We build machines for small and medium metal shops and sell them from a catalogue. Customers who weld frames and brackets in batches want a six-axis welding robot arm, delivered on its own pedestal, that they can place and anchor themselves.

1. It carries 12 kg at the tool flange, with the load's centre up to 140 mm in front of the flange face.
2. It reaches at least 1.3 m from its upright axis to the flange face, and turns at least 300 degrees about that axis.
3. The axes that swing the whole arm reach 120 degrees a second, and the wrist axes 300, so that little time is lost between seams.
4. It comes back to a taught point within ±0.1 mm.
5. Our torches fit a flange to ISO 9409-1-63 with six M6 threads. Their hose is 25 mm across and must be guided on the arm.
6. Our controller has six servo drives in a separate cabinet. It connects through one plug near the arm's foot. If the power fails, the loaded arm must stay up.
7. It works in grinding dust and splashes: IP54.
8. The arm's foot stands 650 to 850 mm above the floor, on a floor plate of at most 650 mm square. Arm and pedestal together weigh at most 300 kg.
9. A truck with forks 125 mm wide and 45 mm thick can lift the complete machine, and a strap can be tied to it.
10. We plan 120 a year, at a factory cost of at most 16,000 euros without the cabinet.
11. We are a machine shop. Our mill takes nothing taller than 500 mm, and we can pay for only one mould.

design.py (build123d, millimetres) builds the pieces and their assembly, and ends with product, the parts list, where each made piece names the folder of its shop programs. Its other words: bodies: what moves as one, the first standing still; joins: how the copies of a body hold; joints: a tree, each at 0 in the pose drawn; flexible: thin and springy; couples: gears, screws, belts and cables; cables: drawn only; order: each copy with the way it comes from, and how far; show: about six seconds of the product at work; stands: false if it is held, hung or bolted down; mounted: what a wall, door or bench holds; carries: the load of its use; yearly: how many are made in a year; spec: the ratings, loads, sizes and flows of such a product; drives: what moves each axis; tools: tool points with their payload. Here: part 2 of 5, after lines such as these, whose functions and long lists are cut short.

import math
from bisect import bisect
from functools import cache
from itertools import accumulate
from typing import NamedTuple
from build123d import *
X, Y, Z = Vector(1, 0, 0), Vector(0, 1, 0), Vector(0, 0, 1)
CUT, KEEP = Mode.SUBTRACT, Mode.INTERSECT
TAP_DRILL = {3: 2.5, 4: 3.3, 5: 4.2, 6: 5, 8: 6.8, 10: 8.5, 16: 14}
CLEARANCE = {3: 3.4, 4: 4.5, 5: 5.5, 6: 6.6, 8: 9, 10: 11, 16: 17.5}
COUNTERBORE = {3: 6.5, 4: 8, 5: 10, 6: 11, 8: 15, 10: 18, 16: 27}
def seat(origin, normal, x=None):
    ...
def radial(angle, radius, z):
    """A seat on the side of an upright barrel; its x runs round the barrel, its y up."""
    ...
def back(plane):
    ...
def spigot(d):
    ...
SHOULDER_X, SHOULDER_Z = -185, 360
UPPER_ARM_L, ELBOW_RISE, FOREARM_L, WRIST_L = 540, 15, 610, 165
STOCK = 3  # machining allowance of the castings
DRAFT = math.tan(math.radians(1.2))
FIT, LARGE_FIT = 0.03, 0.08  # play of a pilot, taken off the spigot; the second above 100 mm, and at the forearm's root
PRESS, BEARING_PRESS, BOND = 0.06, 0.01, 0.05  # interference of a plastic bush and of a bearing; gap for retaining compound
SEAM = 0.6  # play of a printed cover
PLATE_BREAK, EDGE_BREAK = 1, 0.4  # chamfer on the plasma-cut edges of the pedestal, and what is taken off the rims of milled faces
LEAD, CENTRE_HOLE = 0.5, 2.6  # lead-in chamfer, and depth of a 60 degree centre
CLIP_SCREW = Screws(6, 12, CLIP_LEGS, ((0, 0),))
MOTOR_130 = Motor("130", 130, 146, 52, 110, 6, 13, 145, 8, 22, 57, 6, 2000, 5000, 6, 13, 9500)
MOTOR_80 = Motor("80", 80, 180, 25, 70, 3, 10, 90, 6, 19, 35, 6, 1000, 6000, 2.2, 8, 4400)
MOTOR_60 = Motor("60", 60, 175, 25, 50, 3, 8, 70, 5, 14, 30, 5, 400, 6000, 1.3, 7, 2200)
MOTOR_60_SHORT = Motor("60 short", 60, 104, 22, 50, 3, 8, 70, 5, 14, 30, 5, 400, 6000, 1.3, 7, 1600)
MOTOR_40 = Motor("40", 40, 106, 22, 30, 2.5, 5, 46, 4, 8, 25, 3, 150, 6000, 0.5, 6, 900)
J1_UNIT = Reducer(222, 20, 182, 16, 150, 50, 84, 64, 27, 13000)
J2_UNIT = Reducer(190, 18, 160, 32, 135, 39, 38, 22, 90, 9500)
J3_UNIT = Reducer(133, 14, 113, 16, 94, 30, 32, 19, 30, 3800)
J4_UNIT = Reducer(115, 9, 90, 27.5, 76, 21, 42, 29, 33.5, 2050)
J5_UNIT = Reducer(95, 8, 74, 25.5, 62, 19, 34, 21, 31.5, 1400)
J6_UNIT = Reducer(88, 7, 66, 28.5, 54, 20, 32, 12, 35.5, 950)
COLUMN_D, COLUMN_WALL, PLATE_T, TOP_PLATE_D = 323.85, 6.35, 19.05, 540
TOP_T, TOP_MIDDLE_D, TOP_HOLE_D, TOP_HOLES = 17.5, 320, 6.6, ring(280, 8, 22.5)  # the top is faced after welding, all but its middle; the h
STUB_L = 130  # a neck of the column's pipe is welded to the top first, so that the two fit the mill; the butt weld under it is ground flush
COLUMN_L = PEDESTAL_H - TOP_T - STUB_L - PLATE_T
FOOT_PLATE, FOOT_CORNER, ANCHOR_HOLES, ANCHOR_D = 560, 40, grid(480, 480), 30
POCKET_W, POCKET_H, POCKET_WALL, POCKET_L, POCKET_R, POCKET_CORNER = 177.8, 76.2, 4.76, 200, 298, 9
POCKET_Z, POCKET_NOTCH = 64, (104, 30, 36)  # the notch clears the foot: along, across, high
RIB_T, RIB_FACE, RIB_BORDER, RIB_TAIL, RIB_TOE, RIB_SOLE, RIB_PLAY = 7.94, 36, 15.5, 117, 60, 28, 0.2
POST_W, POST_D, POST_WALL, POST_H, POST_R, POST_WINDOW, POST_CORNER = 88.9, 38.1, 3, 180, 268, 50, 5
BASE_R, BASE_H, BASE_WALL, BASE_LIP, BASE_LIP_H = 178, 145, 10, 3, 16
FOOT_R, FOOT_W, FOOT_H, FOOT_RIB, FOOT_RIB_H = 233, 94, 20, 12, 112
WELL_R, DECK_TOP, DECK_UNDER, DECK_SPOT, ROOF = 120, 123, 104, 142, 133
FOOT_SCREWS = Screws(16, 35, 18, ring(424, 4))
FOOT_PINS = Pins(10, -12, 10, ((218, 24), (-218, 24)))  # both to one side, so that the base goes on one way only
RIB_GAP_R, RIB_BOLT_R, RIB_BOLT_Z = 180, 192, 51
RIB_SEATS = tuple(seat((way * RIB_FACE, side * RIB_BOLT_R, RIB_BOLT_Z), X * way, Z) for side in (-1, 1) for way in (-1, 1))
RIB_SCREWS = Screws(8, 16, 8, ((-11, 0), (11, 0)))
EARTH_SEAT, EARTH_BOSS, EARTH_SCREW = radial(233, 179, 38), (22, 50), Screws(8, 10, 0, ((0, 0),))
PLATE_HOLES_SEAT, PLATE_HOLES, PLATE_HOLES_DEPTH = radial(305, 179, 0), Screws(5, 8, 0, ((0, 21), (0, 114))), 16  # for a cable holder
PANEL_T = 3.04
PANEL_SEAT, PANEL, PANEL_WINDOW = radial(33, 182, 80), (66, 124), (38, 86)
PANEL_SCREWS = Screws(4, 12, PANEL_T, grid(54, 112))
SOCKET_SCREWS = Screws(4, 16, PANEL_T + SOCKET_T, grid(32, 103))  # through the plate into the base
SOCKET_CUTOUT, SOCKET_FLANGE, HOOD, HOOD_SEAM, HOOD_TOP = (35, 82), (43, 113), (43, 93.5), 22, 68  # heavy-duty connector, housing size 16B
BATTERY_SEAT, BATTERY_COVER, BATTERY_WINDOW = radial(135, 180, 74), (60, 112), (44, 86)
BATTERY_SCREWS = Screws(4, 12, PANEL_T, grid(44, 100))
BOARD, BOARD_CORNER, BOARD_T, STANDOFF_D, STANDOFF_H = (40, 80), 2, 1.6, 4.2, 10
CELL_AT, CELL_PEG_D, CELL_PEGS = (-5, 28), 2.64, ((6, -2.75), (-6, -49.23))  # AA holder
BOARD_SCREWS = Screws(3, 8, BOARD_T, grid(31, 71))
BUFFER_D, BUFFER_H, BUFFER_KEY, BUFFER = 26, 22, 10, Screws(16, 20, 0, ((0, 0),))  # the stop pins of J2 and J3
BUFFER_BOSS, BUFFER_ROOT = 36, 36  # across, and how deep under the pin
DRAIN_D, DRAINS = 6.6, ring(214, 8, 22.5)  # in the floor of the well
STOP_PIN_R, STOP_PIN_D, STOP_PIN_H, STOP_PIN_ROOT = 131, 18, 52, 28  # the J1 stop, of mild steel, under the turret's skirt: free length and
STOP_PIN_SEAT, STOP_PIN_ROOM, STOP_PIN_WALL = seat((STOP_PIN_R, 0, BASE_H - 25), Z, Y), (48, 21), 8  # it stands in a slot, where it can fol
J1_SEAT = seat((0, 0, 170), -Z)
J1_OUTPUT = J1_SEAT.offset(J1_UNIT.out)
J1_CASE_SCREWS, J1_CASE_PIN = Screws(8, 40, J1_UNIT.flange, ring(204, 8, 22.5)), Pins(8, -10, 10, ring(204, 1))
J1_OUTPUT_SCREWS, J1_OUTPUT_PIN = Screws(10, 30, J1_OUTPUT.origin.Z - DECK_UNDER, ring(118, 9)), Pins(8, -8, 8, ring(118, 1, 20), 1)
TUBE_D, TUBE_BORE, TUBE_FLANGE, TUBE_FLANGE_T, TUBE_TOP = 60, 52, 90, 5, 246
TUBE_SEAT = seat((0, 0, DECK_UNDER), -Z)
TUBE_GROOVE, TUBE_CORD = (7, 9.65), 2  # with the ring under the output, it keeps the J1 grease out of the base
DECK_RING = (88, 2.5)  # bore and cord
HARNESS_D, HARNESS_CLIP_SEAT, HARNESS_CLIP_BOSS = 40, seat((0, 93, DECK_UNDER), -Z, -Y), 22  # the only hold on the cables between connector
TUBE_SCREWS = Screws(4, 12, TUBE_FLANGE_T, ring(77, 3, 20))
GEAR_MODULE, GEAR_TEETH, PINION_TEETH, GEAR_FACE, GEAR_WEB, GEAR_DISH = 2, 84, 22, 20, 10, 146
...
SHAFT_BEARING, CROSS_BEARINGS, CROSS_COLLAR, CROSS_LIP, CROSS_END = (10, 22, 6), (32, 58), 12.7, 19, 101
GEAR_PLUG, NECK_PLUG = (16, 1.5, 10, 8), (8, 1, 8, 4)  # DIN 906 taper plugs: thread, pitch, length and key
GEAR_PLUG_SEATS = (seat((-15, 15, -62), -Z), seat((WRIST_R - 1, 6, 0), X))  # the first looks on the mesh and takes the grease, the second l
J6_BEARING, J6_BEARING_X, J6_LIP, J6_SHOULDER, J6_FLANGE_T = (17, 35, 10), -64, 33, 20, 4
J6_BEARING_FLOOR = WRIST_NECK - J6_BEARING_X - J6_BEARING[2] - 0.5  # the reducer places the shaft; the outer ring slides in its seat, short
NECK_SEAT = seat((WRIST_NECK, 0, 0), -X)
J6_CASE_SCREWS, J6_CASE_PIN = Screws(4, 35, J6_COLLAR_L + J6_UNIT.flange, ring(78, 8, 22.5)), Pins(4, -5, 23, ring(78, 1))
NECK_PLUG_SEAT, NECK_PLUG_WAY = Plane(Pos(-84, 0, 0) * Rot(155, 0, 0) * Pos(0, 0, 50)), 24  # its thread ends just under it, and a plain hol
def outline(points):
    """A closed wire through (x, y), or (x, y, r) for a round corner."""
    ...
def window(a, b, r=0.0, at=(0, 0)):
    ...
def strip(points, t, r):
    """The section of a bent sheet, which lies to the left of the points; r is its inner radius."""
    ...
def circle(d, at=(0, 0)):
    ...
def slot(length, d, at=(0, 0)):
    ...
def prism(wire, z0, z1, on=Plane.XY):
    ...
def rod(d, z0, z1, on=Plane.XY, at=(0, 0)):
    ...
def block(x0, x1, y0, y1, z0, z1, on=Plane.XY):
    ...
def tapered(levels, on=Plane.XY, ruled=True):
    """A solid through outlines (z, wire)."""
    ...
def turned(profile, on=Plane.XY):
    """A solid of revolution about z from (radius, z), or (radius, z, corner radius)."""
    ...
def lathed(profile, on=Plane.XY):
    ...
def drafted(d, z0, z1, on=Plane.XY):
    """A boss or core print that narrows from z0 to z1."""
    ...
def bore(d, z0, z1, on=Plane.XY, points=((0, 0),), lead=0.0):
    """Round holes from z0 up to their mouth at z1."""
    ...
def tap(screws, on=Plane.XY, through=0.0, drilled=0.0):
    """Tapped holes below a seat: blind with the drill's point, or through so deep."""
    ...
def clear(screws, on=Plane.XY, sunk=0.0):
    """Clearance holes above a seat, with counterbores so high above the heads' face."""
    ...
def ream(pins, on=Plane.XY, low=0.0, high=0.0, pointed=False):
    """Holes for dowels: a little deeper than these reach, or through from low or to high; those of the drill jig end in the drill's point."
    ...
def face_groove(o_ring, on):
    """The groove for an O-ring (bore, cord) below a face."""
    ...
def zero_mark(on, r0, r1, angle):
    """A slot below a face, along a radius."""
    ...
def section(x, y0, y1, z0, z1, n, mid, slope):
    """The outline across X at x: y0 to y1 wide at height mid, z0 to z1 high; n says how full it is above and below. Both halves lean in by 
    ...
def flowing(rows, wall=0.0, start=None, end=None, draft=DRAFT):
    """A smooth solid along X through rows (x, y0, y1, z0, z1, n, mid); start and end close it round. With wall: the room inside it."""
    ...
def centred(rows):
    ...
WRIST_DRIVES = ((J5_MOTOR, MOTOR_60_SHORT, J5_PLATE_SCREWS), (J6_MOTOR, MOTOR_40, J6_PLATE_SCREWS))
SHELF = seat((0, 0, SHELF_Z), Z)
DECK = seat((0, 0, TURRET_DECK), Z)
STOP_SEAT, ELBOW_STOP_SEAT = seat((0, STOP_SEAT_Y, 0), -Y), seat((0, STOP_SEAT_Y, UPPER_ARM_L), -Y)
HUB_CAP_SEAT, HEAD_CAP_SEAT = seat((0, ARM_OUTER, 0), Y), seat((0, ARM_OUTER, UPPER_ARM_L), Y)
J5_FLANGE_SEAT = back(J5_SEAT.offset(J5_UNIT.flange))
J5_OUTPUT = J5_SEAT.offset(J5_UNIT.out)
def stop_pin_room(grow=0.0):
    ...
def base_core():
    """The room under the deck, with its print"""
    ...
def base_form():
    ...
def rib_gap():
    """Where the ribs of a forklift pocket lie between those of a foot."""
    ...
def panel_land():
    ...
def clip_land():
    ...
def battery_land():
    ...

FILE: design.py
def make_base():
    with BuildPart() as base:
        add(base_form())
        add(base_core(), mode=CUT)
        add([block(-250, 250, -250, 250, -10, 0), block(-250, 250, -250, 250, BASE_H, BASE_H + 10)], mode=CUT)
        bore(J1_UNIT.body + 8, DECK_TOP, BASE_H)
        bore(J1_UNIT.output, J1_OUTPUT.origin.Z, DECK_TOP, lead=LEAD)
        bore(DECK_SPOT, 0, 10, TUBE_SEAT)
        bore(TUBE_D, DECK_UNDER - DECK_TOP, 0, TUBE_SEAT, lead=LEAD)
        face_groove(DECK_RING, back(J1_OUTPUT))
        clear(J1_OUTPUT_SCREWS, J1_OUTPUT)
        ream(J1_OUTPUT_PIN, J1_OUTPUT)
        add(prism(clip_land(), 0, STOCK + 1, HARNESS_CLIP_SEAT), mode=CUT)
        tap(CLIP_SCREW, HARNESS_CLIP_SEAT)
        bore(DRAIN_D, DECK_UNDER - STOCK, BASE_H, points=DRAINS)
        tap(TUBE_SCREWS, TUBE_SEAT)
        clear(FOOT_SCREWS, sunk=10)
        ream(FOOT_PINS)
        add(prism(stop_pin_room(), 0, BASE_H, STOP_PIN_SEAT), mode=CUT)
        bore(STOP_PIN_D, -STOP_PIN_ROOT, 0, STOP_PIN_SEAT, lead=LEAD)
        bore(DRAIN_D, -STOP_PIN_ROOT - 6, 0, STOP_PIN_SEAT)  # a bent pin is driven out through it
        zero_mark(Plane.XY.offset(BASE_H), *J1_MARK)
        add(prism(panel_land(), 0, 10, PANEL_SEAT), mode=CUT)
        add(prism(window(*PANEL_WINDOW, 7), -30, 0, PANEL_SEAT), mode=CUT)
        tap(PANEL_SCREWS, PANEL_SEAT)
        tap(SOCKET_SCREWS, PANEL_SEAT)
        add(prism(battery_land(), 0, 10, BATTERY_SEAT), mode=CUT)
        add(prism(window(*BATTERY_WINDOW, 6), -24, 0, BATTERY_SEAT), mode=CUT)
        tap(BATTERY_SCREWS, BATTERY_SEAT, through=22)
        add([prism(rib_gap(), RIB_GAP_R, FOOT_R + 5, radial(side, 0, 0)) for side in (90, 270)], mode=CUT)
        bore(COUNTERBORE[8], 0, 5, EARTH_SEAT)
        tap(EARTH_SCREW, EARTH_SEAT, through=14)
        tap(PLATE_HOLES, PLATE_HOLES_SEAT, through=PLATE_HOLES_DEPTH)
        for on in RIB_SEATS:
            clear(RIB_SCREWS, on, sunk=4)
    return base.part


DRUM = seat((SHOULDER_X, 0, SHOULDER_Z), Y)
SIDEWAYS = seat((0, 0, 0), -Y)  # its x is x, its y is z


def drafted_sideways(x0, x1, z0, z1, y0, y1, r=0.0):
    """A block that narrows as it leaves the parting at y = 0."""
    at = lambda y: window(x1 - x0 + 2 * (abs(y1) - abs(y)) * DRAFT, z1 - z0 + 2 * (abs(y1) - abs(y)) * DRAFT, r, ((x0 + x1) / 2, (z0 + z1) / 2))
    return tapered([(-y, at(y)) for y in (y0, y1)], SIDEWAYS)


def roofed(x0, x1, z0, z1, y0, y1):
    """A block across the parting at y = 0, with draft to both sides."""
    at = lambda y: window(x1 - x0 - 2 * abs(y) * DRAFT, z1 - z0 - 2 * abs(y) * DRAFT, 0, ((x0 + x1) / 2, (z0 + z1) / 2))
    return tapered([(-y, at(y)) for y in (y0, 0, y1)], SIDEWAYS)


@cache
def turret_form():
    foot, deck, rear = TURRET_FOOT - STOCK, TURRET_DECK, DRUM_REAR + STOCK
    slope = math.radians(GUSSET_SLOPE)
    crest = (SHOULDER_X + (DRUM_R - 3) * math.sin(slope), SHOULDER_Z + (DRUM_R - 3) * math.cos(slope))
    toe = crest[0] + (crest[1] - deck + 10) / math.tan(slope)
    pad_y, face = J1_MOTOR.origin.Y, J1_MOTOR.origin.Y - MOTOR_PAD / 2
    with BuildPart() as turret:
        add(turned([(0, foot), (TURRET_R, foot), (TURRET_R, deck, 8), (0, deck)]))
        add(rod(2 * TURRET_R, deck - 12, SHOULDER_Z - 20) & block(-170, NECK_X, DRUM_FRONT + 4, rear, deck - 20, SHOULDER_Z))
        gusset = prism(outline([crest, (NECK_X - 30, deck - 10), (toe, deck - 10)]), -rear, GUSSET_T - DRUM_REAR, SIDEWAYS)
        add(gusset & rod(2 * TURRET_R, 0, 500))
        add(turned([(0, DRUM_FRONT), (DRUM_R + DRUM_FRONT * DRAFT, DRUM_FRONT, 7), (DRUM_R, 0), (DRUM_R - rear * DRAFT, rear), (0, rear)], DRUM))
        recess = J2_MOTOR.origin.Y - STOCK
        add(turned([(0, DRUM_FRONT - 1), (DRUM_RECESS / 2 + 0.5, DRUM_FRONT - 1), (DRUM_RECESS / 2, recess, 5), (0, recess)], DRUM), mode=CUT)
        pad = drafted_sideways(-MOTOR_PAD / 2, MOTOR_PAD / 2, MOTOR_PAD_ROOT, J1_MOTOR.origin.Z + STOCK - 1, pad_y + MOTOR_PAD / 2, face, 3)
        add(pad - prism(outline([(face, MOTOR_PAD_FOOT), (face, foot), (face + 44, foot)]), -80, 80, Plane.YZ))
        arch = slot(2 * (FRONT_PAD_TOP - foot), FRONT_PAD_W - 1, (foot - FRONT_PAD_W / 2, 0))
        add(roofed(-FRONT_PAD_R, -TURRET_R + 6, foot, deck, -FRONT_PAD_W, FRONT_PAD_W) & prism(arch, 0, 200, seat((0, 0, 0), -X, Z)))
        add(roofed(TURRET_R - 6, REAR_PAD_R, foot + 6, REAR_PAD_TOP, -REAR_PAD_W / 2, REAR_PAD_W / 2))
        add(rod(BUFFER_BOSS - 6, -BUFFER_ROOT, 0, J2_BUFFER_SEATS[0]))
        x, _, z = J2_BUFFER_SEATS[1].origin - Vector(1, 0, 1) * (BUFFER_BOSS / 2 - 2)
        add(drafted_sideways(x, x + 70, z, z + 60, 0, rear - 1, BUFFER_BOSS / 2 - 2))
    return turret.part


def turret_dog():
    """A post between the reducer's ring and the skirt, with a cup to each side"""
    cups = [rod(DOG_W - DOG_WAIST, 0, TURRET_DECK, at=(-STOP_PIN_R, way * DOG_W / 2)) for way in (-1, 1)]
    return block(-TURRET_R, 8 - RING_R, -DOG_W / 2, DOG_W / 2, DOG_FOOT, TURRET_DECK).cut(*cups, rod(2 * DOG_INNER_R, 0, J1_SEAT.origin.Z))


@cache
def turret_cores():
    """The room under the turret with the gear chamber, and the grease chamber in the drum, each with its prints"""
    roof, flange, wall = TURRET_DECK - DRUM_WALL, J1_SEAT.origin.Z - STOCK, TURRET_R - TURRET_WALL
    chamber, eye = J1_UNIT.body / 2 - 2.5, TUBE_PASS / 2 - STOCK
    with BuildPart() as under:
        add(turned([(0, TURRET_FOOT - 30), (wall, TURRET_FOOT - 30), (wall, roof, 8), (RING_R, roof, 8), (RING_R, flange, 3), (chamber, flange), (chamber, CHAMBER_TOP, 5),
                    (eye, CHAMBER_TOP), (eye, TURRET_DECK + 30), (0, TURRET_DECK + 30)]))
        add(prism(window(PINION_ROOM + 22, 70, 12, (0, -RING_R - 28)), PINION_FLOOR - 9, roof + 5), mode=CUT)
        add(prism(window(MOTOR_PAD + 4, 90, 6, (0, -RING_R - 26)), CHAMBER_TOP, roof + 5) - rod(2 * RING_R - 8, 0, 300), mode=CUT)
        add(turret_dog(), mode=CUT)
    front, rear = J2_MOTOR.origin.Y + J2_MOTOR_WALL, J2_SEAT.origin.Y - J2_SEAT_T
    shaft, pilot, room = J2_SHAFT_ROOM / 2, J2_UNIT.body / 2 - STOCK, DRUM_R - DRUM_WALL
    drum = turned([(0, DRUM_FRONT - 25), (shaft - 1.5, DRUM_FRONT - 25), (shaft, front), (room, front, 10), (room, rear, 10), (pilot, rear), (pilot, J2_SEAT.origin.Y + STOCK),
                   (J2_FLANGE_ROOM / 2 - STOCK, J2_SEAT.origin.Y + STOCK), (J2_FLANGE_ROOM / 2 - STOCK - 1, DRUM_REAR + 30), (0, DRUM_REAR + 30)], DRUM)
    return under.part, drum


def plug_land():
    """The flat on the drum, round its grease plug."""
    return window(*J2_PLUG_LAND, 6, (0, J2_PLUG_LAND[1] / 2 - 12))


def make_turret():
    with BuildPart() as turret:
        add(turret_form())
        add(turret_cores(), mode=CUT)
        add(block(-180, 180, -180, 180, TURRET_FOOT - 10, TURRET_FOOT), mode=CUT)
        bore(J1_FLANGE_ROOM, 0, 10, J1_SEAT)
        bore(J1_UNIT.body, -J1_UNIT.depth - 2, 0, J1_SEAT, lead=1)
        tap(J1_CASE_SCREWS, J1_SEAT)
        ream(J1_CASE_PIN, J1_SEAT)
        zero_mark(back(Plane.XY.offset(TURRET_FOOT)), *J1_MARK)
        tap(CLIP_SCREW, CONDUIT_CLIP_SEAT, through=TURRET_WALL + 1)
        bore(SEAL_ROOM, 0, 20, DECK)
        bore(SEAL_OD, -SEAL_W, 0, DECK, lead=LEAD)
        bore(TUBE_PASS, CHAMBER_TOP - TURRET_DECK - 2, 0, DECK)
        tap(BOX_BLIND, DECK)
        tap(BOX_THROUGH, DECK, through=24)
        pad = back(J1_MOTOR)
        add(prism(window(MOTOR_PAD + 7, MOTOR_PAD + 7), 0, 15, pad), mode=CUT)
        bore(MOTOR_130.pilot, -MOTOR_130.pilot_h - 1, 0, pad, lead=LEAD)
        bore(PINION_ROOM, PINION_FLOOR - pad.origin.Z, 0, pad)
        tap(MOTOR_130_SCREWS, pad)
        add(block(-320, 180, DRUM_REAR, DRUM_REAR + 5, TURRET_DECK + 5, 490), mode=CUT)
        bore(J2_FLANGE_ROOM, 0, 20, J2_SEAT)
        bore(J2_UNIT.body, -J2_SEAT_T - 2, 0, J2_SEAT, lead=1)
        tap(J2_CASE_SCREWS, J2_SEAT)
        ream(J2_CASE_PIN, J2_SEAT)
        zero_mark(DRUM.offset(DRUM_REAR), *J2_MARK)
        bore(BUFFER_BOSS + 2, 0, STOCK, J2_BUFFER_SEATS[1])
        for on in J2_BUFFER_SEATS:
            tap(BUFFER, on)
        face = back(J2_MOTOR)
        bore(DRUM_RECESS - 12, 0, 10, face)
        bore(MOTOR_130.pilot, -MOTOR_130.pilot_h - 1, 0, face, lead=LEAD)
        tap(MOTOR_130_SCREWS, face)
        add(prism(plug_land(), 0, 8, J2_PLUG_SEAT), mode=CUT)
        tap(GREASE_PLUG, J2_PLUG_SEAT, J2_PLUG_WAY)
        bore(COUNTERBORE[10], 0, 8, J1_PLUG_SEAT)
        tap(GREASE_PLUG, J1_PLUG_SEAT)
        bore(TAP_DRILL[10], -GREASE_WAY, 0, J1_PLUG_SEAT)
        for on in OUTLET_SEATS:
            bore(COUNTERBORE[6], 0, 2, on)
            tap(OUTLET_PLUG, on, drilled=OUTLET_WAY)
    return turret.part


ALONG_ARM = Plane((0, 0, 0), x_dir=Z, z_dir=Y)  # x along the arm, y across it, z outward
ARM_PARTING = ARM_OUTER - 8
SKIRT_FACE, HEAD_FACE = seat((0, HUB_SKIRT, 0), -Y), seat((0, ARM_FACE - PILOT_DEPTH, UPPER_ARM_L), -Y, -X)


def beam(wall=0.0):
    side = lambda z: MOUTH_WALL if wall and not TUNNEL[0] + MOUTH_L < z < TUNNEL[1] - MOUTH_L else wall
    rows = tuple((z, -a + side(z), a - side(z), ARM_INNER + wall, ARM_CROWN - wall, (3.2, 7), ARM_PARTING) for z, a in BEAM)
    return flowing(rows, draft=2.5 * DRAFT).moved(ALONG_ARM.location)


def arm_hub(radius, inner, well, web, z):
    outer, lean = ARM_OUTER + STOCK, (ARM_PARTING - inner) * DRAFT
    on = seat((0, 0, z), Y)
    barrel = turned([(0, inner), (radius - lean, inner, 4), (radius, ARM_PARTING), (radius - 0.3, outer, 4), (0, outer)], on)
    floor = ARM_FACE + web + STOCK
    dimple = [(0, floor - 5), (DIMPLE_D / 2 - 3, floor - 5, 3), (DIMPLE_D / 2, floor, 3)]
    return barrel, turned([*dimple, (well / 2 - 1, floor, 6), (well / 2, outer), (0, outer)], on)


def arm_hubs():
    return arm_hub(HUB_R, HUB_SKIRT - STOCK, HUB_WELL, HUB_WEB, 0), arm_hub(HEAD_R, ARM_FACE - PILOT_DEPTH - STOCK, HEAD_WELL, HEAD_WEB, UPPER_ARM_L)


def past_tunnel():
    """What the beam's crown leaves free over both hubs."""
    flat, rake = ARM_OUTER + 2, 22
    ends = ((TUNNEL[0], -1), (TUNNEL[1], 1))
    return [prism(outline([(flat, z + 200 * way), (flat, z, TUNNEL_ROOT), (ARM_CROWN + 5, z - rake * way), (ARM_CROWN + 5, z + 200 * way)]), -120, 120, Plane.YZ) for z, way in ends]


@cache
def upper_arm_form():
    with BuildPart() as arm:
        add(beam())
        add(past_tunnel(), mode=CUT)
        add([barrel for barrel, _ in arm_hubs()])
        for radii, span, on in ((STOP_R, (-26, 26), STOP_SEAT), (ELBOW_STOP_R, (172, 219), ELBOW_STOP_SEAT)):
            add(tapered([(-12, sector((radii[0] - 26, radii[1] + 2), span, 6)), (STOCK - 1, sector((radii[0] - 26, radii[1] + 1), (span[0] + 0.4, span[1] - 0.4), 6))], on))
        skirt = seat((0, 0, 0), Y)
        add(turned([(0, HUB_SKIRT - 5), (SKIRT_BORE / 2, HUB_SKIRT - 5), (SKIRT_BORE / 2 - 1, ARM_FACE - PILOT_DEPTH - STOCK, 3), (0, ARM_FACE - PILOT_DEPTH - STOCK)], skirt), mode=CUT)
        add([well for _, well in arm_hubs()], mode=CUT)
        add([turned([(0, -8), (DIMPLE_D / 2 + 1, -8), (DIMPLE_D / 2 - 3, 5, 3), (0, 5)], on) for on in (J2_OUTPUT, J3_OUTPUT)], mode=CUT)
    return arm.part


def sector(radii, span, corner):
    """A curved strip; its angles count from +y toward -x."""
    ends = [(r, math.radians(90 + a) + way * math.asin(corner / r)) for r, a, way in
            ((radii[1] - corner, span[0], 1), (radii[1] - corner, span[1], -1), (radii[0] + corner, span[1], -1), (radii[0] + corner, span[0], 1))]
    polar = lambda r, a: Vector(r * math.cos(a), r * math.sin(a))
    a0, a1 = (math.radians(90 + a) for a in span)
    centres = [polar(*e) for e in ends]
    rims = [polar(r, e[1]) for r, e in zip((radii[1], radii[1], radii[0], radii[0]), ends)]
    flanks = [c + polar(corner, a) for c, a in zip(centres, (a0 - math.pi / 2, a1 + math.pi / 2, a1 + math.pi / 2, a0 - math.pi / 2))]
    corners = [Edge.make_three_point_arc(p, c + (p + q - c * 2).normalized() * corner, q) for c, p, q in zip(centres, rims, flanks)]
    arcs = [Edge.make_three_point_arc(rims[i], polar(r, (a0 + a1) / 2), rims[i + 1]) for i, r in ((0, radii[1]), (2, radii[0]))]
    return Wire([corners[0], arcs[0], corners[1], Edge.make_line(flanks[1], flanks[2]), corners[2], arcs[1], corners[3], Edge.make_line(flanks[3], flanks[0])])

@cache
def upper_arm_core():
    """The tunnel for the conduit, open above both hubs"""
    sill, pad = ARM_OUTER + STOCK + 1, STOP_SEAT_Y + 24
    side = [(sill, 60), (sill, TUNNEL[0] + 6, 8), (pad, TUNNEL[0] + 6, 8), (pad, STOP_R[1] + 6, 8), (100, STOP_R[1] + 50), (100, TUNNEL[1] - 70), (pad - 4, TUNNEL[1] - 34, 8),
            (pad - 4, TUNNEL[1] - 4, 8), (sill, TUNNEL[1] - 4, 8), (sill, 500), (ARM_CROWN + 14, 500), (ARM_CROWN + 14, 60)]
    return beam(ARM_WALL) & prism(outline(side), -120, 120, Plane.YZ)


def make_upper_arm():
    with BuildPart() as arm:
        add(upper_arm_form())
        add(upper_arm_core(), mode=CUT)
        bore(2 * HUB_R + 6, ARM_FACE - HUB_SKIRT, 40, back(J2_OUTPUT))
        bore(J2_FLANGE_ROOM, PILOT_DEPTH + 7, 30, back(J2_OUTPUT))
        hubs = (J2_UNIT, SKIRT_BORE - 10, HUB_WELL, J2_OUTPUT_SCREWS, J2_OUTPUT_PIN), (J3_UNIT, 2 * HEAD_R + 6, HEAD_WELL, J3_OUTPUT_SCREWS, J3_OUTPUT_PIN)
        for (on, web), (unit, room, well, screws, pin) in zip(WEBS, hubs):
            bore(room, PILOT_DEPTH, 12, back(on))
            bore(unit.output, 0, PILOT_DEPTH, back(on), lead=LEAD)
            bore(well - 20, web, web + 10, on)
            clear(screws, on)
            ream(pin, on)
            bore(TOOLING_D, 0, web, on, TOOLING_HOLES)  # between the two O-rings
            face_groove(WEB_RING, back(on))
            face_groove(WEB_RING, on.offset(web))
        zero_mark(SKIRT_FACE, *J2_MARK)
        zero_mark(HEAD_FACE, *J3_MARK)
        for on, d, screws in ((HUB_CAP_SEAT, 2 * HUB_R + 2, HUB_CAP_SCREWS), (HEAD_CAP_SEAT, 2 * HEAD_R + 2, HEAD_CAP_SCREWS)):
            bore(d, 0, 10, on)
            tap(screws, on)
        add([prism(wire, 0, 6, on) for wire, on in stop_lands()], mode=CUT)
        add(prism(gate_land(), HUB_SKIRT - ARM_OUTER, 0, HUB_CAP_SEAT), mode=CUT)
        tap(STOP_SCREWS, STOP_SEAT)
        ream(STOP_PINS, STOP_SEAT)
        tap(ELBOW_STOP_SCREWS, ELBOW_STOP_SEAT)
    return arm.part


def gate_land():
    """Where the casting's gate is milled off the hub."""
    return window(70, 21, 10, (0, HUB_R + 8.5))


def stop_lands():
    """The machined places of both stop blocks."""
    return (sector((STOP_R[0] - 4, STOP_R[1] + 6), (-34, 34), 10), STOP_SEAT), (sector((ELBOW_STOP_R[0] - 4, ELBOW_STOP_R[1] + 6), (164, 228), 10), ELBOW_STOP_SEAT)


def egg(wall=0.0):
    return flowing(EGG, wall, end=EGG_TAIL)


def notch(inset=0.0):
    """Where the J4 motor leaves the egg."""
    return window(140 - 2 * inset, NOTCH_W - 2 * inset, NOTCH_R - inset, (NOTCH_X + 70, 0))


def side_land():
    return window(SIDE_PAD[0] + SIDE_PAD_TAIL + 20, SIDE_PAD[1] + 8, 10, (SIDE_PAD_TAIL / 2, 0))


@cache
def elbow_form():
    x, y, z = SIDE_SEAT.origin
    top = z + SIDE_PAD[1] / 2
    side = lambda grow: window(SIDE_PAD[0] + SIDE_PAD_TAIL + 2 * grow, 60 + 2 * grow, 5, (x + SIDE_PAD_TAIL / 2, y + 1.5 - 30))
    with BuildPart() as elbow:
        add(egg())
        add(block(-150, 250, -120, 120, STOCK, 60, BELLY), mode=CUT)
        add(tapered([(ELBOW_RISE + 4, side(1.6)), (top, side(0))]))
        add([drafted(MOUNT_BOSS + 0.5, -14, STOCK - 1, Plane(MOUNT_SEAT.location * Pos(*p))) for p in MOUNT_SCREWS.points])
    return elbow.part


def egg_prints():
    return (COLLAR_D - 2 * STOCK, COLLAR_SEAT), (J3_RING_D - STOCK, J3_ADAPTER_SEAT)


@cache
def elbow_core():
    """The room in the egg, less its seats and pads, with a print in each opening"""
    front, shelf = J4_SEAT.origin.X + J4_WALL, SHELF_Z - SHELF_T
    with BuildPart() as core:
        add(egg(EGG_WALL))
        add([block(-230, front, -110, 110, -110, 160), block(-150, 250, -120, 120, -BELLY_WALL, 60, BELLY)], mode=CUT)
        add(lathed([(0, J3_RING_Y), (J3_SLEEVE_D, J3_RING_Y, (J3_SLEEVE_D - J3_RING_D) / 2), (J3_SLEEVE_D, 120), (0, 120)], seat((0, 0, 0), Y)), mode=CUT)
        add([rod(J3_RING_D, -COLLAR_RING, 70, COLLAR_SEAT), *(rod(BUFFER_BOSS - 2, -J3_BUFFER_WALL, 20, on) for on in J3_BUFFER_SEATS)], mode=CUT)
        add(block(NOTCH_X + NOTCH_R, 110, -110, 110, shelf, SHELF_Z + STOCK), mode=CUT)
        add([block(-45, HATCH[0] / 2 + 6, *ys, -12, 40, HATCH_SEAT) for ys in ((-HATCH[1] / 2 - 7, -33), (33, HATCH[1] / 2 + 7))], mode=CUT)
        add(block(-SIDE_PAD[0] / 2, SIDE_PAD[0] / 2 + SIDE_PAD_TAIL + 12, -SIDE_PAD[1] / 2, 86, -14, 20, SIDE_SEAT), mode=CUT)
        mouth, pilot = J4_MOUTH / 2 - 6, J4_UNIT.body / 2 - STOCK
        add(turned([(0, -J4_WALL - 5), (pilot, -J4_WALL - 5), (pilot, STOCK), (mouth, STOCK), (mouth, 66), (0, 66)], J4_SEAT))
        add(rod(EGG_EYE, -70, 70, seat((0, 0, 0), Y)) - block(-60, 60, -J3_RING_Y + 8, J3_RING_Y - 8, -60, 60))
        add([rod(d, STOCK, 66, on) for d, on in egg_prints()])
        add(prism(window(BELLY_WINDOW[0], BELLY_WINDOW[1], 14, (BELLY_WINDOW_X, 0)), -BELLY_WALL - 4, 25, BELLY))
    return core.part


def make_elbow_housing():
    with BuildPart() as elbow:
        add(elbow_form())
        add(elbow_core(), mode=CUT)
        add(prism(notch(), 0, 120, SHELF), mode=CUT)
        tap(CRADLE_SCREWS, SHELF, through=SHELF_T + 2)
        add(block(-150, 250, -120, 120, 0, 10, BELLY), mode=CUT)
        for screws in (PAN_SCREWS, PAN_REAR_SCREW):
            tap(screws, BELLY, through=BELLY_WALL + 3)
        mouth = J4_SEAT.origin.X - EGG_FRONT
        bore(170, mouth, mouth + 10, J4_SEAT)
        bore(J4_MOUTH, 0, mouth, J4_SEAT, lead=LEAD)
        bore(J4_UNIT.body, -J4_WALL - 2, 0, J4_SEAT, lead=LEAD)
        tap(J4_CASE_SCREWS, J4_SEAT)
        ream(J4_CASE_PIN, J4_SEAT, pointed=True)
        zero_mark(J4_SEAT.offset(mouth), *J4_MARK, 0)
        bore(J3_ADAPTER_D + 1, 0, 60, J3_ADAPTER_SEAT)
        bore(J3_SPIGOT, J3_RING_Y - J3_ADAPTER_SEAT.origin.Y - 1, 0, J3_ADAPTER_SEAT, lead=LEAD)
        tap(J3_CASE_SCREWS, J3_ADAPTER_SEAT)
        ream(J3_CASE_PIN, J3_ADAPTER_SEAT, pointed=True)
        bore(COLLAR_D, 0, 60, COLLAR_SEAT)
        bore(COLLAR_PASS, -COLLAR_RING - 1, 0, COLLAR_SEAT)
        tap(COLLAR_SCREWS, COLLAR_SEAT)
        add(prism(window(*HATCH, 8), 0, 30, HATCH_SEAT), mode=CUT)
        add(prism(window(*HATCH_WINDOW, 8, (HATCH_WINDOW_X, 0)), -22, 0, HATCH_SEAT), mode=CUT)
        tap(HATCH_SCREWS, HATCH_SEAT)
        bore(MOUNT_BOSS + 2, 0, 6, MOUNT_SEAT, MOUNT_SCREWS.points)
        tap(MOUNT_SCREWS, MOUNT_SEAT, through=18)
        add(prism(side_land(), 0, 10, SIDE_SEAT), mode=CUT)
        bore(FITTING_D, -18, 0, SIDE_SEAT, (SIDE_FITTING_AT,))
        tap(BRACKET_SCREWS, BRACKET_SEAT, through=23)
        bore(BUFFER_D + 2, 0, 12, J3_BUFFER_SEATS[0])
        for on in J3_BUFFER_SEATS:
            tap(BUFFER, on, through=J3_BUFFER_WALL)
    return elbow.part


def fork_gap(grow=0.0):
    """What the wrist sweeps between the cheeks; the crotch leans back above and below."""
    at = lambda z, r: window(200 + FORK_RAKE * z, 2 * (FORK_GAP + z * DRAFT + grow), r + grow, (FORK_CROTCH + grow - 100 + FORK_RAKE * z / 2, 0))
    return tapered([(-70, at(70, 46)), (0, at(0, 16)), (70, at(70, 46))])


def fork_seam():
    """What a shallow V round the fork takes away."""
    x, a, b, n = FORK_SEAM
    waist = [section(x + along, -a - grow, a + grow, -b - grow, b + grow, (n, n), 0, DRAFT) for along, grow in ((-4, 4), (0, -FORK_SEAM_DEPTH), (4, 3))]
    return block(x - 4, x + 4, -90, 90, -70, 70) - Solid.make_loft(waist, True)


@cache
def forearm_form():
    side = FORK_SIDE + STOCK - 1
    with BuildPart() as fork:
        add(flowing(centred(FORK), start=(FORK_R, "y")))
        add(prism(outline([(side, -70), (side + 70 * DRAFT, 0), (side, 70), (-side, 70), (-side - 70 * DRAFT, 0), (-side, -70)]), -100, 400, Plane.YZ), mode=KEEP)
        add([fork_gap(), fork_seam()], mode=CUT)
        add(rod(J5_BOSS_D, FORK_GAP + 4, -J5_BOSS_Y - 1, SIDEWAYS) - prism(outline([(J5_BOSS_Y - 1.3, -70), (J5_BOSS_Y, 0), (J5_BOSS_Y - 1.3, 70), (0, 70), (0, -70)]), -70, 70, Plane.YZ))
        add([drafted(RAIL_BOSS + 0.4, -8, STOCK - 1, Plane(on.location * Pos(*p))) for on in RAIL_SEATS for p in RAIL_SCREWS.points])
    return fork.part


@cache
def forearm_cores():
    """The motor room with the tube, and the two eyes of the fork"""
    with BuildPart() as room:
        add(flowing(centred(FORK_ROOM)))
        add(prism(window(PLUG_HATCH[0] + 6, PLUG_HATCH[1] + 6, 8), -PLUG_HATCH_WALL, 5, PLUG_HATCH_SEAT), mode=CUT)
        for on, motor, _ in WRIST_DRIVES:
            add(prism(motor_section(motor, MOTOR_PLAY), -motor.body - motor.encoder - MOTOR_PLAY, 2 - WINDOW_DEPTH, on))
            add(prism(motor_window(motor, STOCK), -WINDOW_DEPTH - 2, PRINT_END, on))
        add(fork_gap(FORK_WALL), mode=CUT)
        add(rod(ROOT_BORE - 2 * STOCK, -25, 30, ROOT_SEAT))
    near, far = J5_UNIT.body / 2 - STOCK, SUPPORT_LIP / 2 - STOCK
    eyes = turned([(0, -FORK_SIDE - 28), (near, -FORK_SIDE - 28), (near, 0), (far, 10), (far, FORK_SIDE + 28), (0, FORK_SIDE + 28)], seat((0, 0, 0), Y))
    return room.part, eyes


def motor_plate_outline(motor, along=0.0, across=0.0, corner=0):
    far, near = motor.pcd / math.sqrt(8) + motor.screw + 0.5, motor.frame / 2 + PLATE_MARGIN
    return window(far + near + 2 * along, far + near + 2 * across, corner or motor.screw + 1, ((far - near) / 2, (far - near) / 2))


def motor_recess(motor):
    return motor_plate_outline(motor, MOTOR_PLAY, 0.5, 6)


def motor_window(motor, stock=0.0):
    return window(motor.frame + 2 * (MOTOR_PLAY - stock), motor.frame + 1.4 - 2 * stock, 6)


def plug_way(motor):
    """Where the sockets of a wrist motor pass the cheek."""
    return window(*PLUG_WAY, 6, (motor.frame / 2 + MOTOR_PLAY, 0))


def split_plate_screws(screws):
    """The first screw of a motor plate stands in the cheek's thick corner; the others' holes go through its wall."""
    return screws._replace(points=screws.points[:1]), screws._replace(points=screws.points[1:])


def plug_hatch_land():
    return window(PLUG_HATCH[0] + SEAM, PLUG_HATCH[1] + SEAM, 6)


def far_wall(motor):
    """The wall behind a wrist motor, seen from outside."""
    return back(motor.offset(-2 * WRIST_MOTOR_Y + 22))


def make_forearm():
    with BuildPart() as fork:
        add(forearm_form())
        add(forearm_cores(), mode=CUT)
        for cheek, (on, motor, screws) in zip(CHEEK_SEATS, WRIST_DRIVES):
            add(block(-80, 230, -70, 70, 0, 10, cheek), mode=CUT)
            tap(COVER_SCREWS, cheek)
            add(prism(motor_recess(motor), 0, 10, on), mode=CUT)
            add(prism(motor_window(motor), -WINDOW_DEPTH, 0, on), mode=CUT)
            add(prism(plug_way(motor), -WINDOW_DEPTH, 10, on), mode=CUT)
            corner, others = split_plate_screws(screws)
            tap(corner, on)
            tap(others, on, through=WINDOW_DEPTH)
            bore(TOOLING_D, 0, 30, far_wall(on), VENTS)
        bore(J5_FLANGE_ROOM, 0, 40, J5_FLANGE_SEAT)
        bore(J5_UNIT.body, -12, 0, J5_FLANGE_SEAT, lead=LEAD)
        tap(J5_CASE_SCREWS, J5_FLANGE_SEAT, through=10)
        ream(J5_CASE_PIN, J5_FLANGE_SEAT, low=-10)
        ream(J5_GAUGE, TRUNNION_SEAT)
        tap(GAUGE_PLUG, CHEEK_SEATS[1])
        bore(SUPPORT_BEARING[1] + BOND, SUPPORT_Y - FORK_SIDE, 0, CHEEK_SEATS[1], lead=LEAD)
        bore(SUPPORT_LIP, FORK_GAP - FORK_SIDE - 2, 0, CHEEK_SEATS[1])
        bore(120, 0, 10, ROOT_SEAT)
        bore(ROOT_BORE, -20, 0, ROOT_SEAT, lead=LEAD)
        tap(ROOT_INNER_SCREWS, ROOT_SEAT, through=20)
        ream(ROOT_INNER_PIN, ROOT_SEAT)
        for on in RAIL_SEATS:
            bore(RAIL_BOSS + 2, 0, 6, on, RAIL_SCREWS.points)
            tap(RAIL_SCREWS, on, through=15)
        for on in BLANK_SEATS:
            bore(COUNTERBORE[4], 0, 6, on)
            tap(BLANK_SCREW, on, through=BLANK_WALL)
        for on in CHEEK_SCREW_SEATS:
            bore(COUNTERBORE[6], 0, 6, on)
            tap(CHEEK_SCREW, on)
        for on in PAD_SEATS:
            tap(PAD_STUD, on, through=FORK_WALL + 1)
        add(prism(plug_hatch_land(), 0, 10, PLUG_HATCH_SEAT), mode=CUT)
        add(prism(window(*PLUG_WINDOW, 6), -10, 0, PLUG_HATCH_SEAT), mode=CUT)
        tap(PLUG_HATCH_SCREWS, PLUG_HATCH_SEAT, through=9)
    return fork.part


@cache
def wrist_form():
    return flowing(tuple((x, y0, y1, -b, b, (n, n), 0) for x, y0, y1, b, n in WRIST_BODY), end=(WRIST_R, "y"))


@cache
def wrist_cores():
    """The bevel gears' room, and the room behind the J6 reducer"""
    d, near, far = WRIST_ROOM
    eye, neck, web = TRUNNION_SPIGOT / 2 - STOCK, J6_UNIT.body / 2 - STOCK, J6_BEARING[1] / 2 - STOCK
    with BuildPart() as core:
        add(turned([(0, near + 2), (d / 2, near + 2, 14), (d / 2, far, 14), (eye, far), (eye, 88), (0, 88)], seat((0, 0, 0), Y)))
        add(turned([(0, WRIST_NECK - 28), (neck, WRIST_NECK - 28), (neck, WRIST_WEB[0], 6), (web, WRIST_WEB[0]), (web, -30), (0, -30)], seat((0, 0, 0), X)))
    return (core.part,)


def wrist_flat(k):
    """What is faced off the near (0) and the far (1) side of the hub."""
    return window(150, 150, 0, (WRIST_FLATS[k] + 75, 0))


def make_wrist_body():
    near = back(seat((0, WRIST_SIDES[0], 0), Y))
    with BuildPart() as wrist:
        add(wrist_form())
        add(wrist_cores(), mode=CUT)
        add([prism(wrist_flat(0), 0, 12, near), prism(wrist_flat(1), 0, 12, TRUNNION_SEAT)], mode=CUT)
        bore(J5_UNIT.output, -PILOT_DEPTH, 0, near, lead=LEAD)
        clear(J5_OUTPUT_SCREWS, J5_OUTPUT)
        ream(J5_OUTPUT_PIN, J5_OUTPUT)
        for o_ring in J5_FACE_RINGS:
            face_groove(o_ring, back(J5_OUTPUT))
        bore(TRUNNION_SPIGOT, WRIST_ROOM[1] - WRIST_SIDES[1], 0, TRUNNION_SEAT, lead=LEAD)
        tap(TRUNNION_SCREWS, TRUNNION_SEAT)
        ream(J5_GAUGE, TRUNNION_SEAT)
        bore(110, 0, 10, NECK_SEAT)
        bore(J6_UNIT.body, -14, 0, NECK_SEAT, lead=1)
        bore(J6_LIP, WRIST_NECK - WRIST_WEB[1] - 4, WRIST_NECK - WRIST_WEB[0] + 2, NECK_SEAT)
        bore(J6_BEARING[1], J6_BEARING_FLOOR, WRIST_NECK - WRIST_WEB[0], NECK_SEAT, lead=1)
        tap(J6_CASE_SCREWS, NECK_SEAT)
        ream(J6_CASE_PIN, NECK_SEAT)
        for on in GEAR_PLUG_SEATS:
            bore(GEAR_PLUG[0], -GEAR_PLUG[2] - 7, STOCK, on)
        d, pitch, length, _ = NECK_PLUG
        bore(d, -length - 2 * pitch, 4, NECK_PLUG_SEAT)
        bore(d - pitch, -NECK_PLUG_WAY, 0, NECK_PLUG_SEAT)
    return wrist.part


# ---- Pedestal and forklift pockets


def make_pedestal_foot():
    with BuildPart() as foot:
        with BuildSketch():
            RectangleRounded(FOOT_PLATE, FOOT_PLATE, FOOT_CORNER)
            with Locations(*ANCHOR_HOLES):
                Circle(ANCHOR_D / 2, mode=CUT)
        extrude(amount=PLATE_T)
        chamfer([edge for face in foot.faces().filter_by(Plane.XY) for edge in face.outer_wire().edges()], PLATE_BREAK)
    return foot.part


def column_pipe(length):
    with BuildPart() as pipe:
        with BuildSketch():
            Circle(COLUMN_D / 2)
            Circle(COLUMN_D / 2 - COLUMN_WALL, mode=CUT)
        extrude(amount=length)
    return pipe.part


def make_pedestal_column():
    return column_pipe(COLUMN_L)


def make_pedestal_neck():
    return column_pipe(STUB_L)


def make_pedestal_top():
    with BuildPart() as top:  # closed, so that the harness in the base has a smooth floor
        with BuildSketch():
            Circle(TOP_PLATE_D / 2)
        extrude(amount=-TOP_T)
        chamfer(top.edges().filter_by(GeomType.CIRCLE), PLATE_BREAK)
        with BuildSketch():
            Circle(TOP_MIDDLE_D / 2)
        extrude(amount=PLATE_T - TOP_T)
        bore(TOP_HOLE_D, -TOP_T, PLATE_T, points=TOP_HOLES)
        tap(FOOT_SCREWS, through=TOP_T)
        ream(FOOT_PINS)
    return top.part


def box_section(w, h, wall, corner):
    with BuildSketch() as section:
        RectangleRounded(w, h, corner)
        RectangleRounded(w - 2 * wall, h - 2 * wall, corner - wall, mode=CUT)
    return section.sketch


def pocket_notch():
    return window(POCKET_NOTCH[0], 2 * POCKET_NOTCH[1], 10, (0, POCKET_W / 2))


def make_fork_pocket():
    with BuildPart() as pocket:
        with BuildSketch(Plane.YZ):
            add(box_section(POCKET_W, POCKET_H, POCKET_WALL, POCKET_CORNER))
        extrude(amount=POCKET_L / 2, both=True)
        add(prism(pocket_notch(), -POCKET_H / 2, POCKET_NOTCH[2] - POCKET_H / 2), mode=CUT)
    return pocket.part


RIB_HOLES = tuple((POCKET_R - RIB_BOLT_R, RIB_BOLT_Z - POCKET_Z + up) for up, _ in RIB_SCREWS.points)


def rib_outline():
    """A frame round the pocket, open where the base's foot enters."""
    w, h, r = POCKET_W / 2 + RIB_PLAY, POCKET_H / 2 + RIB_PLAY, POCKET_CORNER
    far, high, low = -w - RIB_BORDER, h + RIB_BORDER, RIB_SOLE - POCKET_Z
    return outline([(RIB_TOE, -h), (RIB_TOE, -high, 4), (far, -high, 2 * r), (far, high, 2 * r), (RIB_TAIL, high, r), (RIB_TAIL, low, 4), (w, low, 2), (w, h, r), (-w, h, r), (-w, -h, r)])


def make_pocket_rib():
    with BuildPart() as rib:
        extrude(Face(rib_outline()), RIB_T, Z)
        bore(RIB_SCREWS.size, 0, RIB_T, points=RIB_HOLES)
    return rib.part


def post_window():
    return window(POST_WINDOW, POST_WINDOW, 6, (0, POST_H - POST_WINDOW / 2 - 16))


def make_lashing_post():
    with BuildPart() as post:
        with BuildSketch():
            add(box_section(POST_W, POST_D, POST_WALL, POST_CORNER))
        extrude(amount=POST_H)
        add(prism(post_window(), -POST_D, POST_D, Plane.XZ), mode=CUT)
    return post.part


# ---- Plates and boxes of sheet


def make_connector_plate():
    with BuildPart() as plate:
        with BuildSketch():
            RectangleRounded(*PANEL, 6)
            RectangleRounded(*SOCKET_CUTOUT, 2, mode=CUT)
        extrude(amount=PANEL_T)
        clear(PANEL_SCREWS)
        clear(SOCKET_SCREWS)
    return plate.part


def make_battery_cover():
    with BuildPart() as cover:
        with BuildSketch():
            RectangleRounded(*BATTERY_COVER, 6)
        extrude(amount=PANEL_T)
        clear(BATTERY_SCREWS)
        bore(STANDOFF_D, 0, PANEL_T, points=BOARD_SCREWS.points)
    return cover.part


def make_battery_board():
    with BuildPart() as board:  # keeps the encoders' turn counts while the mains are off
        with BuildSketch():
            RectangleRounded(*BOARD, BOARD_CORNER)
            with Locations(*BOARD_SCREWS.points):
                Circle(1.6, mode=CUT)
            with Locations(CELL_AT), Locations(*CELL_PEGS):
                Circle(CELL_PEG_D / 2, mode=CUT)
        extrude(amount=BOARD_T)
    return board.part

BOX_EAVE = BOX_TOP - (BOX_REAR - BOX_FRONT) * math.tan(math.radians(BOX_SLOPE))
BOX_LINE = ((BOX_FRONT - BOX_FOOT, TURRET_DECK), (BOX_FRONT, TURRET_DECK), (BOX_FRONT, BOX_TOP), (BOX_REAR, BOX_EAVE), (BOX_REAR, TURRET_DECK), (BOX_REAR + BOX_FOOT, TURRET_DECK))


def make_cable_box():
    with BuildPart() as box:
        add(prism(strip(BOX_LINE, BOX_T, BOX_BEND), -BOX_Y[1], -BOX_Y[0], SIDEWAYS))
        clear(BOX_SCREWS, DECK)
        bore(GLAND_D + ROOF_PLAY, 0, BOX_T, BOX_ROOF, GLANDS)
        bore(FITTING_D + ROOF_PLAY, 0, BOX_T, BOX_ROOF, (FITTING_AT,))
    return box.part


def box_side_outline():
    return outline([BOX_LINE[1], (*BOX_LINE[2], BOX_BEND), (*BOX_LINE[3], BOX_BEND), BOX_LINE[4]])


def make_box_side():
    with BuildPart() as side:
        extrude(Face(box_side_outline()), BOX_T, Z)
    return side.part


def round_cap(d, screws):
    with BuildPart() as cap:
        with BuildSketch():
            Circle(d / 2)
        extrude(amount=CAP_T)
        clear(screws)
    return cap.part


def make_hub_cap():
    return round_cap(HUB_CAP_D, HUB_CAP_SCREWS)


def make_head_cap():
    return round_cap(HEAD_CAP_D, HEAD_CAP_SCREWS)


BRACKET_LINE = ((BRACKET_X, BRACKET_REACH), (BRACKET_X, 0), (BRACKET_TOE, 0))


def make_hose_bracket():
    upright = Plane(Pos(BRACKET_X, 0, 0) * Rot(0, 90, 0))
    with BuildPart() as bracket:
        add(prism(strip(BRACKET_LINE, BRACKET_T, BRACKET_T), -BRACKET_H / 2, BRACKET_H / 2, SIDEWAYS))
        fillet(bracket.edges().filter_by(Axis.X).group_by(Axis.Z)[-1], BRACKET_CORNER)
        clear(BRACKET_SCREWS)
        bore(BRACKET_HOLE, 0, BRACKET_T, upright, ((-BRACKET_HOLE_AT, 0),))
        bore(GUIDE_PASS, 0, BRACKET_T, upright, ((-GUIDE_AT, -GUIDE_RISE),))
        clear(GUIDE_SCREWS, Plane(upright.location * Pos(-GUIDE_AT, -GUIDE_RISE, 0)))
    return bracket.part


def clamp_disc(d, t, screws, hole=0.0):
    """Spreads the load of hardened screws over a soft casting"""
    with BuildPart() as disc:
        with BuildSketch():
            Circle(d / 2)
        extrude(amount=t)
        clear(screws)
        if hole:
            bore(hole, 0, t)
    return disc.part


def make_hub_disc():
    return clamp_disc(HUB_DISC_D, DISC_T, J2_OUTPUT_SCREWS, INLET_PLUG.size)


def make_head_disc():
    return clamp_disc(HEAD_DISC_D, DISC_T, J3_OUTPUT_SCREWS, INLET_PLUG.size)


def make_j5_ring():
    return clamp_disc(J5_RING[1], J5_RING_T, J5_OUTPUT_SCREWS, J5_RING[0])


def make_plug_hatch():
    with BuildPart() as hatch:
        with BuildSketch():
            RectangleRounded(*PLUG_HATCH, 6)
        extrude(amount=CAP_T)
        clear(PLUG_HATCH_SCREWS)
    return hatch.part


def make_nut_plate():
    with BuildPart() as plate:  # slides with the J4 motor, and clamps it to the cradle
        with BuildSketch():
            RectangleRounded(MOTOR_60.frame, MOTOR_60.frame, NUT_PLATE_CORNER)
            Circle(NUT_PLATE_BORE / 2, mode=CUT)
        extrude(amount=NUT_PLATE_T)
        tap(MOTOR_60_SCREWS, Plane.XY.offset(NUT_PLATE_T), through=NUT_PLATE_T)
    return plate.part


def motor_plate_cuts(motor, screws):
    """The hole for the motor's pilot, and the slots that let the belt be tightened."""
    return [circle(motor.pilot + 0.2), *(slot(BELT_SLACK, CLEARANCE[screws.size], at) for at in screws.points)]


def motor_plate(motor, screws, motor_screws):
    with BuildPart() as plate:
        extrude(Face(motor_plate_outline(motor)), MOTOR_PLATE_T, Z)
        add([prism(wire, 0, MOTOR_PLATE_T) for wire in motor_plate_cuts(motor, screws)], mode=CUT)
        bore(motor_screws.size, 0, MOTOR_PLATE_T, points=motor_screws.points)
    return plate.part


def make_j5_motor_plate():
    return motor_plate(MOTOR_60_SHORT, J5_PLATE_SCREWS, J5_MOTOR_SCREWS)


def make_motor_plate():
    return motor_plate(MOTOR_40, J6_PLATE_SCREWS, MOTOR_40_SCREWS)


# ---- Turned pieces; profiles are (diameter, z) or (diameter, z, chamfer)

TUBE_L = TUBE_TOP - DECK_UNDER
CABLE_TUBE = ((TUBE_BORE, -TUBE_FLANGE_T, 1.5), (TUBE_FLANGE, -TUBE_FLANGE_T, LEAD), (TUBE_FLANGE, 0, LEAD), (TUBE_D - FIT, 0), (TUBE_D - FIT, TUBE_L - 2.5), (TUBE_D - 3, TUBE_L), (TUBE_BORE, TUBE_L, 1))


def make_cable_tube():
    with BuildPart() as tube:
        add(lathed(CABLE_TUBE))
        add(rod(TUBE_D + 1, *TUBE_GROOVE) - rod(TUBE_D - 1.6 * TUBE_CORD, *TUBE_GROOVE), mode=CUT)
        clear(TUBE_SCREWS, back(Plane.XY))
    return tube.part


STOP_PIN = ((0, -STOP_PIN_ROOT), (STOP_PIN_D - BOND, -STOP_PIN_ROOT, 1), (STOP_PIN_D - BOND, STOP_PIN_H, 1), (0, STOP_PIN_H))


def make_stop_pin():
    with BuildPart() as pin:  # plain and soft: it folds at 9 to 13 kN, and takes the 250 J of a hit at full speed within 45 degrees, while the turret's post stays under 85 MPa
        add(lathed(STOP_PIN))
    return pin.part


def gear_outline(module, teeth, backlash):
    """Involute teeth of 20 degrees; one lies on x."""
    pitch, alpha = module * teeth / 2, math.radians(20)
    base, tip, root = pitch * math.cos(alpha), pitch + module, pitch - 1.25 * module
    involute = lambda r: math.tan(math.acos(base / r)) - math.acos(base / r)
    half = lambda r: (math.pi * module / 2 - backlash) / (2 * pitch) + involute(pitch) - involute(max(r, base))
    at = lambda r, a: Vector(r * math.cos(a), r * math.sin(a))
    foot, edges = max(base, root), []
    for k in range(teeth):
        a, step = math.tau * k / teeth, math.tau / teeth
        for way in (-1, 1):
            edges.append(Edge.make_three_point_arc(*(at(r, a + way * half(r)) for r in (foot, pitch, tip))))
            edges += [Edge.make_line(at(root, a + way * half(foot)), at(foot, a + way * half(foot)))] if foot > root else []
        edges.append(Edge.make_three_point_arc(at(tip, a - half(tip)), at(tip, a), at(tip, a + half(tip))))
        edges.append(Edge.make_three_point_arc(at(root, a + half(foot)), at(root, a + step / 2), at(root, a + step - half(foot))))
    return Wire(edges)


GEAR_OD, PINION_OD = GEAR_MODULE * (GEAR_TEETH + 2), GEAR_MODULE * (PINION_TEETH + 2)
GEAR_TOP = GEAR_FACE - GEAR_RECESS
CENTRE_GEAR = ((J1_UNIT.bore, 0), (J1_UNIT.shaft, 0), (J1_UNIT.shaft, -GEAR_RECESS, LEAD), (GEAR_OD, -GEAR_RECESS, LEAD), (GEAR_OD, GEAR_TOP, LEAD), (GEAR_DISH, GEAR_TOP, LEAD),
               (GEAR_DISH, GEAR_SCREWS.grip, 2), (J1_UNIT.bore, GEAR_SCREWS.grip, LEAD))
PINION_END = MOTOR_130.shaft_l + 2
PINION = ((MOTOR_130.shaft, SHAFT_SHOULDER, LEAD), (PINION_HUB, SHAFT_SHOULDER, LEAD), (PINION_HUB, PINION_END - PINION_FACE), (PINION_OD, PINION_END - PINION_FACE, LEAD),
          (PINION_OD, PINION_END, LEAD), (MOTOR_130.shaft, PINION_END, LEAD))


def keyway_top(motor):
    return motor.shaft / 2 + 0.4 * motor.key + 0.4  # DIN 6885


def make_centre_gear():
    with BuildPart() as gear:
        add(lathed(CENTRE_GEAR))
        extrude(Face(gear_outline(GEAR_MODULE, GEAR_TEETH, BACKLASH)), GEAR_FACE, Z, both=True, mode=KEEP)
        clear(GEAR_SCREWS)
    return gear.part


def make_pinion():
    with BuildPart() as pinion:
        add(lathed(PINION))
        extrude(Face(gear_outline(GEAR_MODULE, PINION_TEETH, BACKLASH)), PINION_END, Z, mode=KEEP)
        add(block(0, keyway_top(MOTOR_130), -MOTOR_130.key / 2, MOTOR_130.key / 2, 0, PINION_END), mode=CUT)
    return pinion.part


def make_end_washer():
    with BuildPart() as washer:
        with BuildSketch():
            Circle(WASHER_D / 2)
        extrude(amount=WASHER_T)
        clear(PINION_SCREW)
    return washer.part


ADAPTER_FACE, ADAPTER_SEAT, ADAPTER_RIM = (y - J3_ADAPTER_SEAT.origin.Y for y in (J3_MOTOR.origin.Y, J3_SEAT.origin.Y, J3_SHROUD))
ADAPTER_FLOOR, ADAPTER_PILOT = ADAPTER_SEAT - J3_UNIT.depth - 1, ADAPTER_FACE + MOTOR_80.pilot_h + 0.5
ADAPTER_OUTLET = Plane(J3_ADAPTER_SEAT.location.inverse() * J3_OUTLET_SEAT.location)
J3_ADAPTER = ((J3_SHAFT_ROOM, ADAPTER_PILOT), (MOTOR_80.pilot, ADAPTER_PILOT), (MOTOR_80.pilot, ADAPTER_FACE, LEAD), (spigot(J3_SPIGOT), ADAPTER_FACE, 1), (spigot(J3_SPIGOT), 0), (J3_ADAPTER_D, 0, LEAD),
              (J3_ADAPTER_D, ADAPTER_RIM, 1), (J3_SHROUD_BORE, ADAPTER_RIM, LEAD), (J3_SHROUD_BORE, ADAPTER_SEAT), (J3_UNIT.body, ADAPTER_SEAT, LEAD), (J3_UNIT.body, ADAPTER_FLOOR), (J3_SHAFT_ROOM, ADAPTER_FLOOR, LEAD))


def make_j3_adapter():
    with BuildPart() as adapter:
        add(lathed(J3_ADAPTER))
        clear(J3_CASE_SCREWS)
        ream(J3_CASE_PIN)
        tap(MOTOR_80_SCREWS, back(Plane.XY.offset(ADAPTER_FACE)))
        tap(OUTLET_PLUG, ADAPTER_OUTLET, through=ADAPTER_FLOOR - ADAPTER_FACE)
        zero_mark(Plane.XY.offset(ADAPTER_RIM), *J3_MARK)
    return adapter.part


LINER_SEAT = J4_HUB_T - PILOT_DEPTH - LINER_FLANGE_T - 0.2  # the root ring shuts the liner's flange in
J4_HUB = ((LINER_COLLAR, 0, LEAD), (J4_UNIT.output, 0), (J4_UNIT.output, -PILOT_DEPTH, LEAD), (ROOT_D, -PILOT_DEPTH, LEAD), (ROOT_D, J4_HUB_T, LEAD), (ROOT_PILOT, J4_HUB_T, LEAD),
          (ROOT_PILOT, LINER_SEAT), (LINER_COLLAR, LINER_SEAT, LEAD))


def make_j4_hub():
    with BuildPart() as hub:
        add(lathed(J4_HUB))
        clear(J4_OUTPUT_SCREWS, sunk=J4_HUB_T)
        ream(J4_OUTPUT_PIN, high=LINER_SEAT)
        tap(ROOT_SCREWS, Plane.XY.offset(J4_HUB_T))
        ream(ROOT_PIN, Plane.XY.offset(J4_HUB_T))
    return hub.part


LINER = ((LINER_BORE, -LINER_FLANGE_T, 1.5), (LINER_FLANGE, -LINER_FLANGE_T, LEAD), (LINER_FLANGE, 0), (LINER_COLLAR + PRESS, 0), (LINER_COLLAR + PRESS, LINER_SEAT - 1, LEAD), (LINER_D, LINER_SEAT - 1),
         (LINER_D, LINER_L, LEAD), (LINER_BORE, LINER_L))


def make_cable_liner():
    with BuildPart() as liner:  # keeps the wrist's cables off the fast J4 input shaft
        add(lathed(LINER))
    return liner.part


ROOT_RING = ((ROOT_PASS, -PILOT_DEPTH, 1), (ROOT_PILOT - FIT, -PILOT_DEPTH, LEAD), (ROOT_PILOT - FIT, 0), (ROOT_D, 0, LEAD), (ROOT_D, ROOT_SCREWS.grip + 3), (2 * TUBE_R, ROOT_L - ROOT_LAND), (2 * TUBE_R, ROOT_L, LEAD),
             (ROOT_BORE - LARGE_FIT, ROOT_L), (ROOT_BORE - LARGE_FIT, ROOT_L + ROOT_SPIGOT_L, LEAD), (ROOT_PASS, ROOT_L + ROOT_SPIGOT_L, 1))


def make_root_ring():
    with BuildPart() as root:
        add(lathed(ROOT_RING))
        clear(ROOT_SCREWS, sunk=ROOT_L)
        clear(ROOT_INNER_SCREWS, back(Plane.XY.offset(ROOT_L)), sunk=ROOT_L)
        ream(ROOT_PIN)
        ream(ROOT_INNER_PIN, back(Plane.XY.offset(ROOT_L)))
        zero_mark(back(Plane.XY), *J4_MARK, 90)
    return root.part


TRUNNION_FACE, TRUNNION_NOSE_END, CLIP_Y = WRIST_SIDES[1], WRIST_ROOM[2] + 1, CROSS_BEARINGS[1] + SHAFT_BEARING[2]
SUPPORT_END = SUPPORT_Y + SUPPORT_BEARING[2] + 1
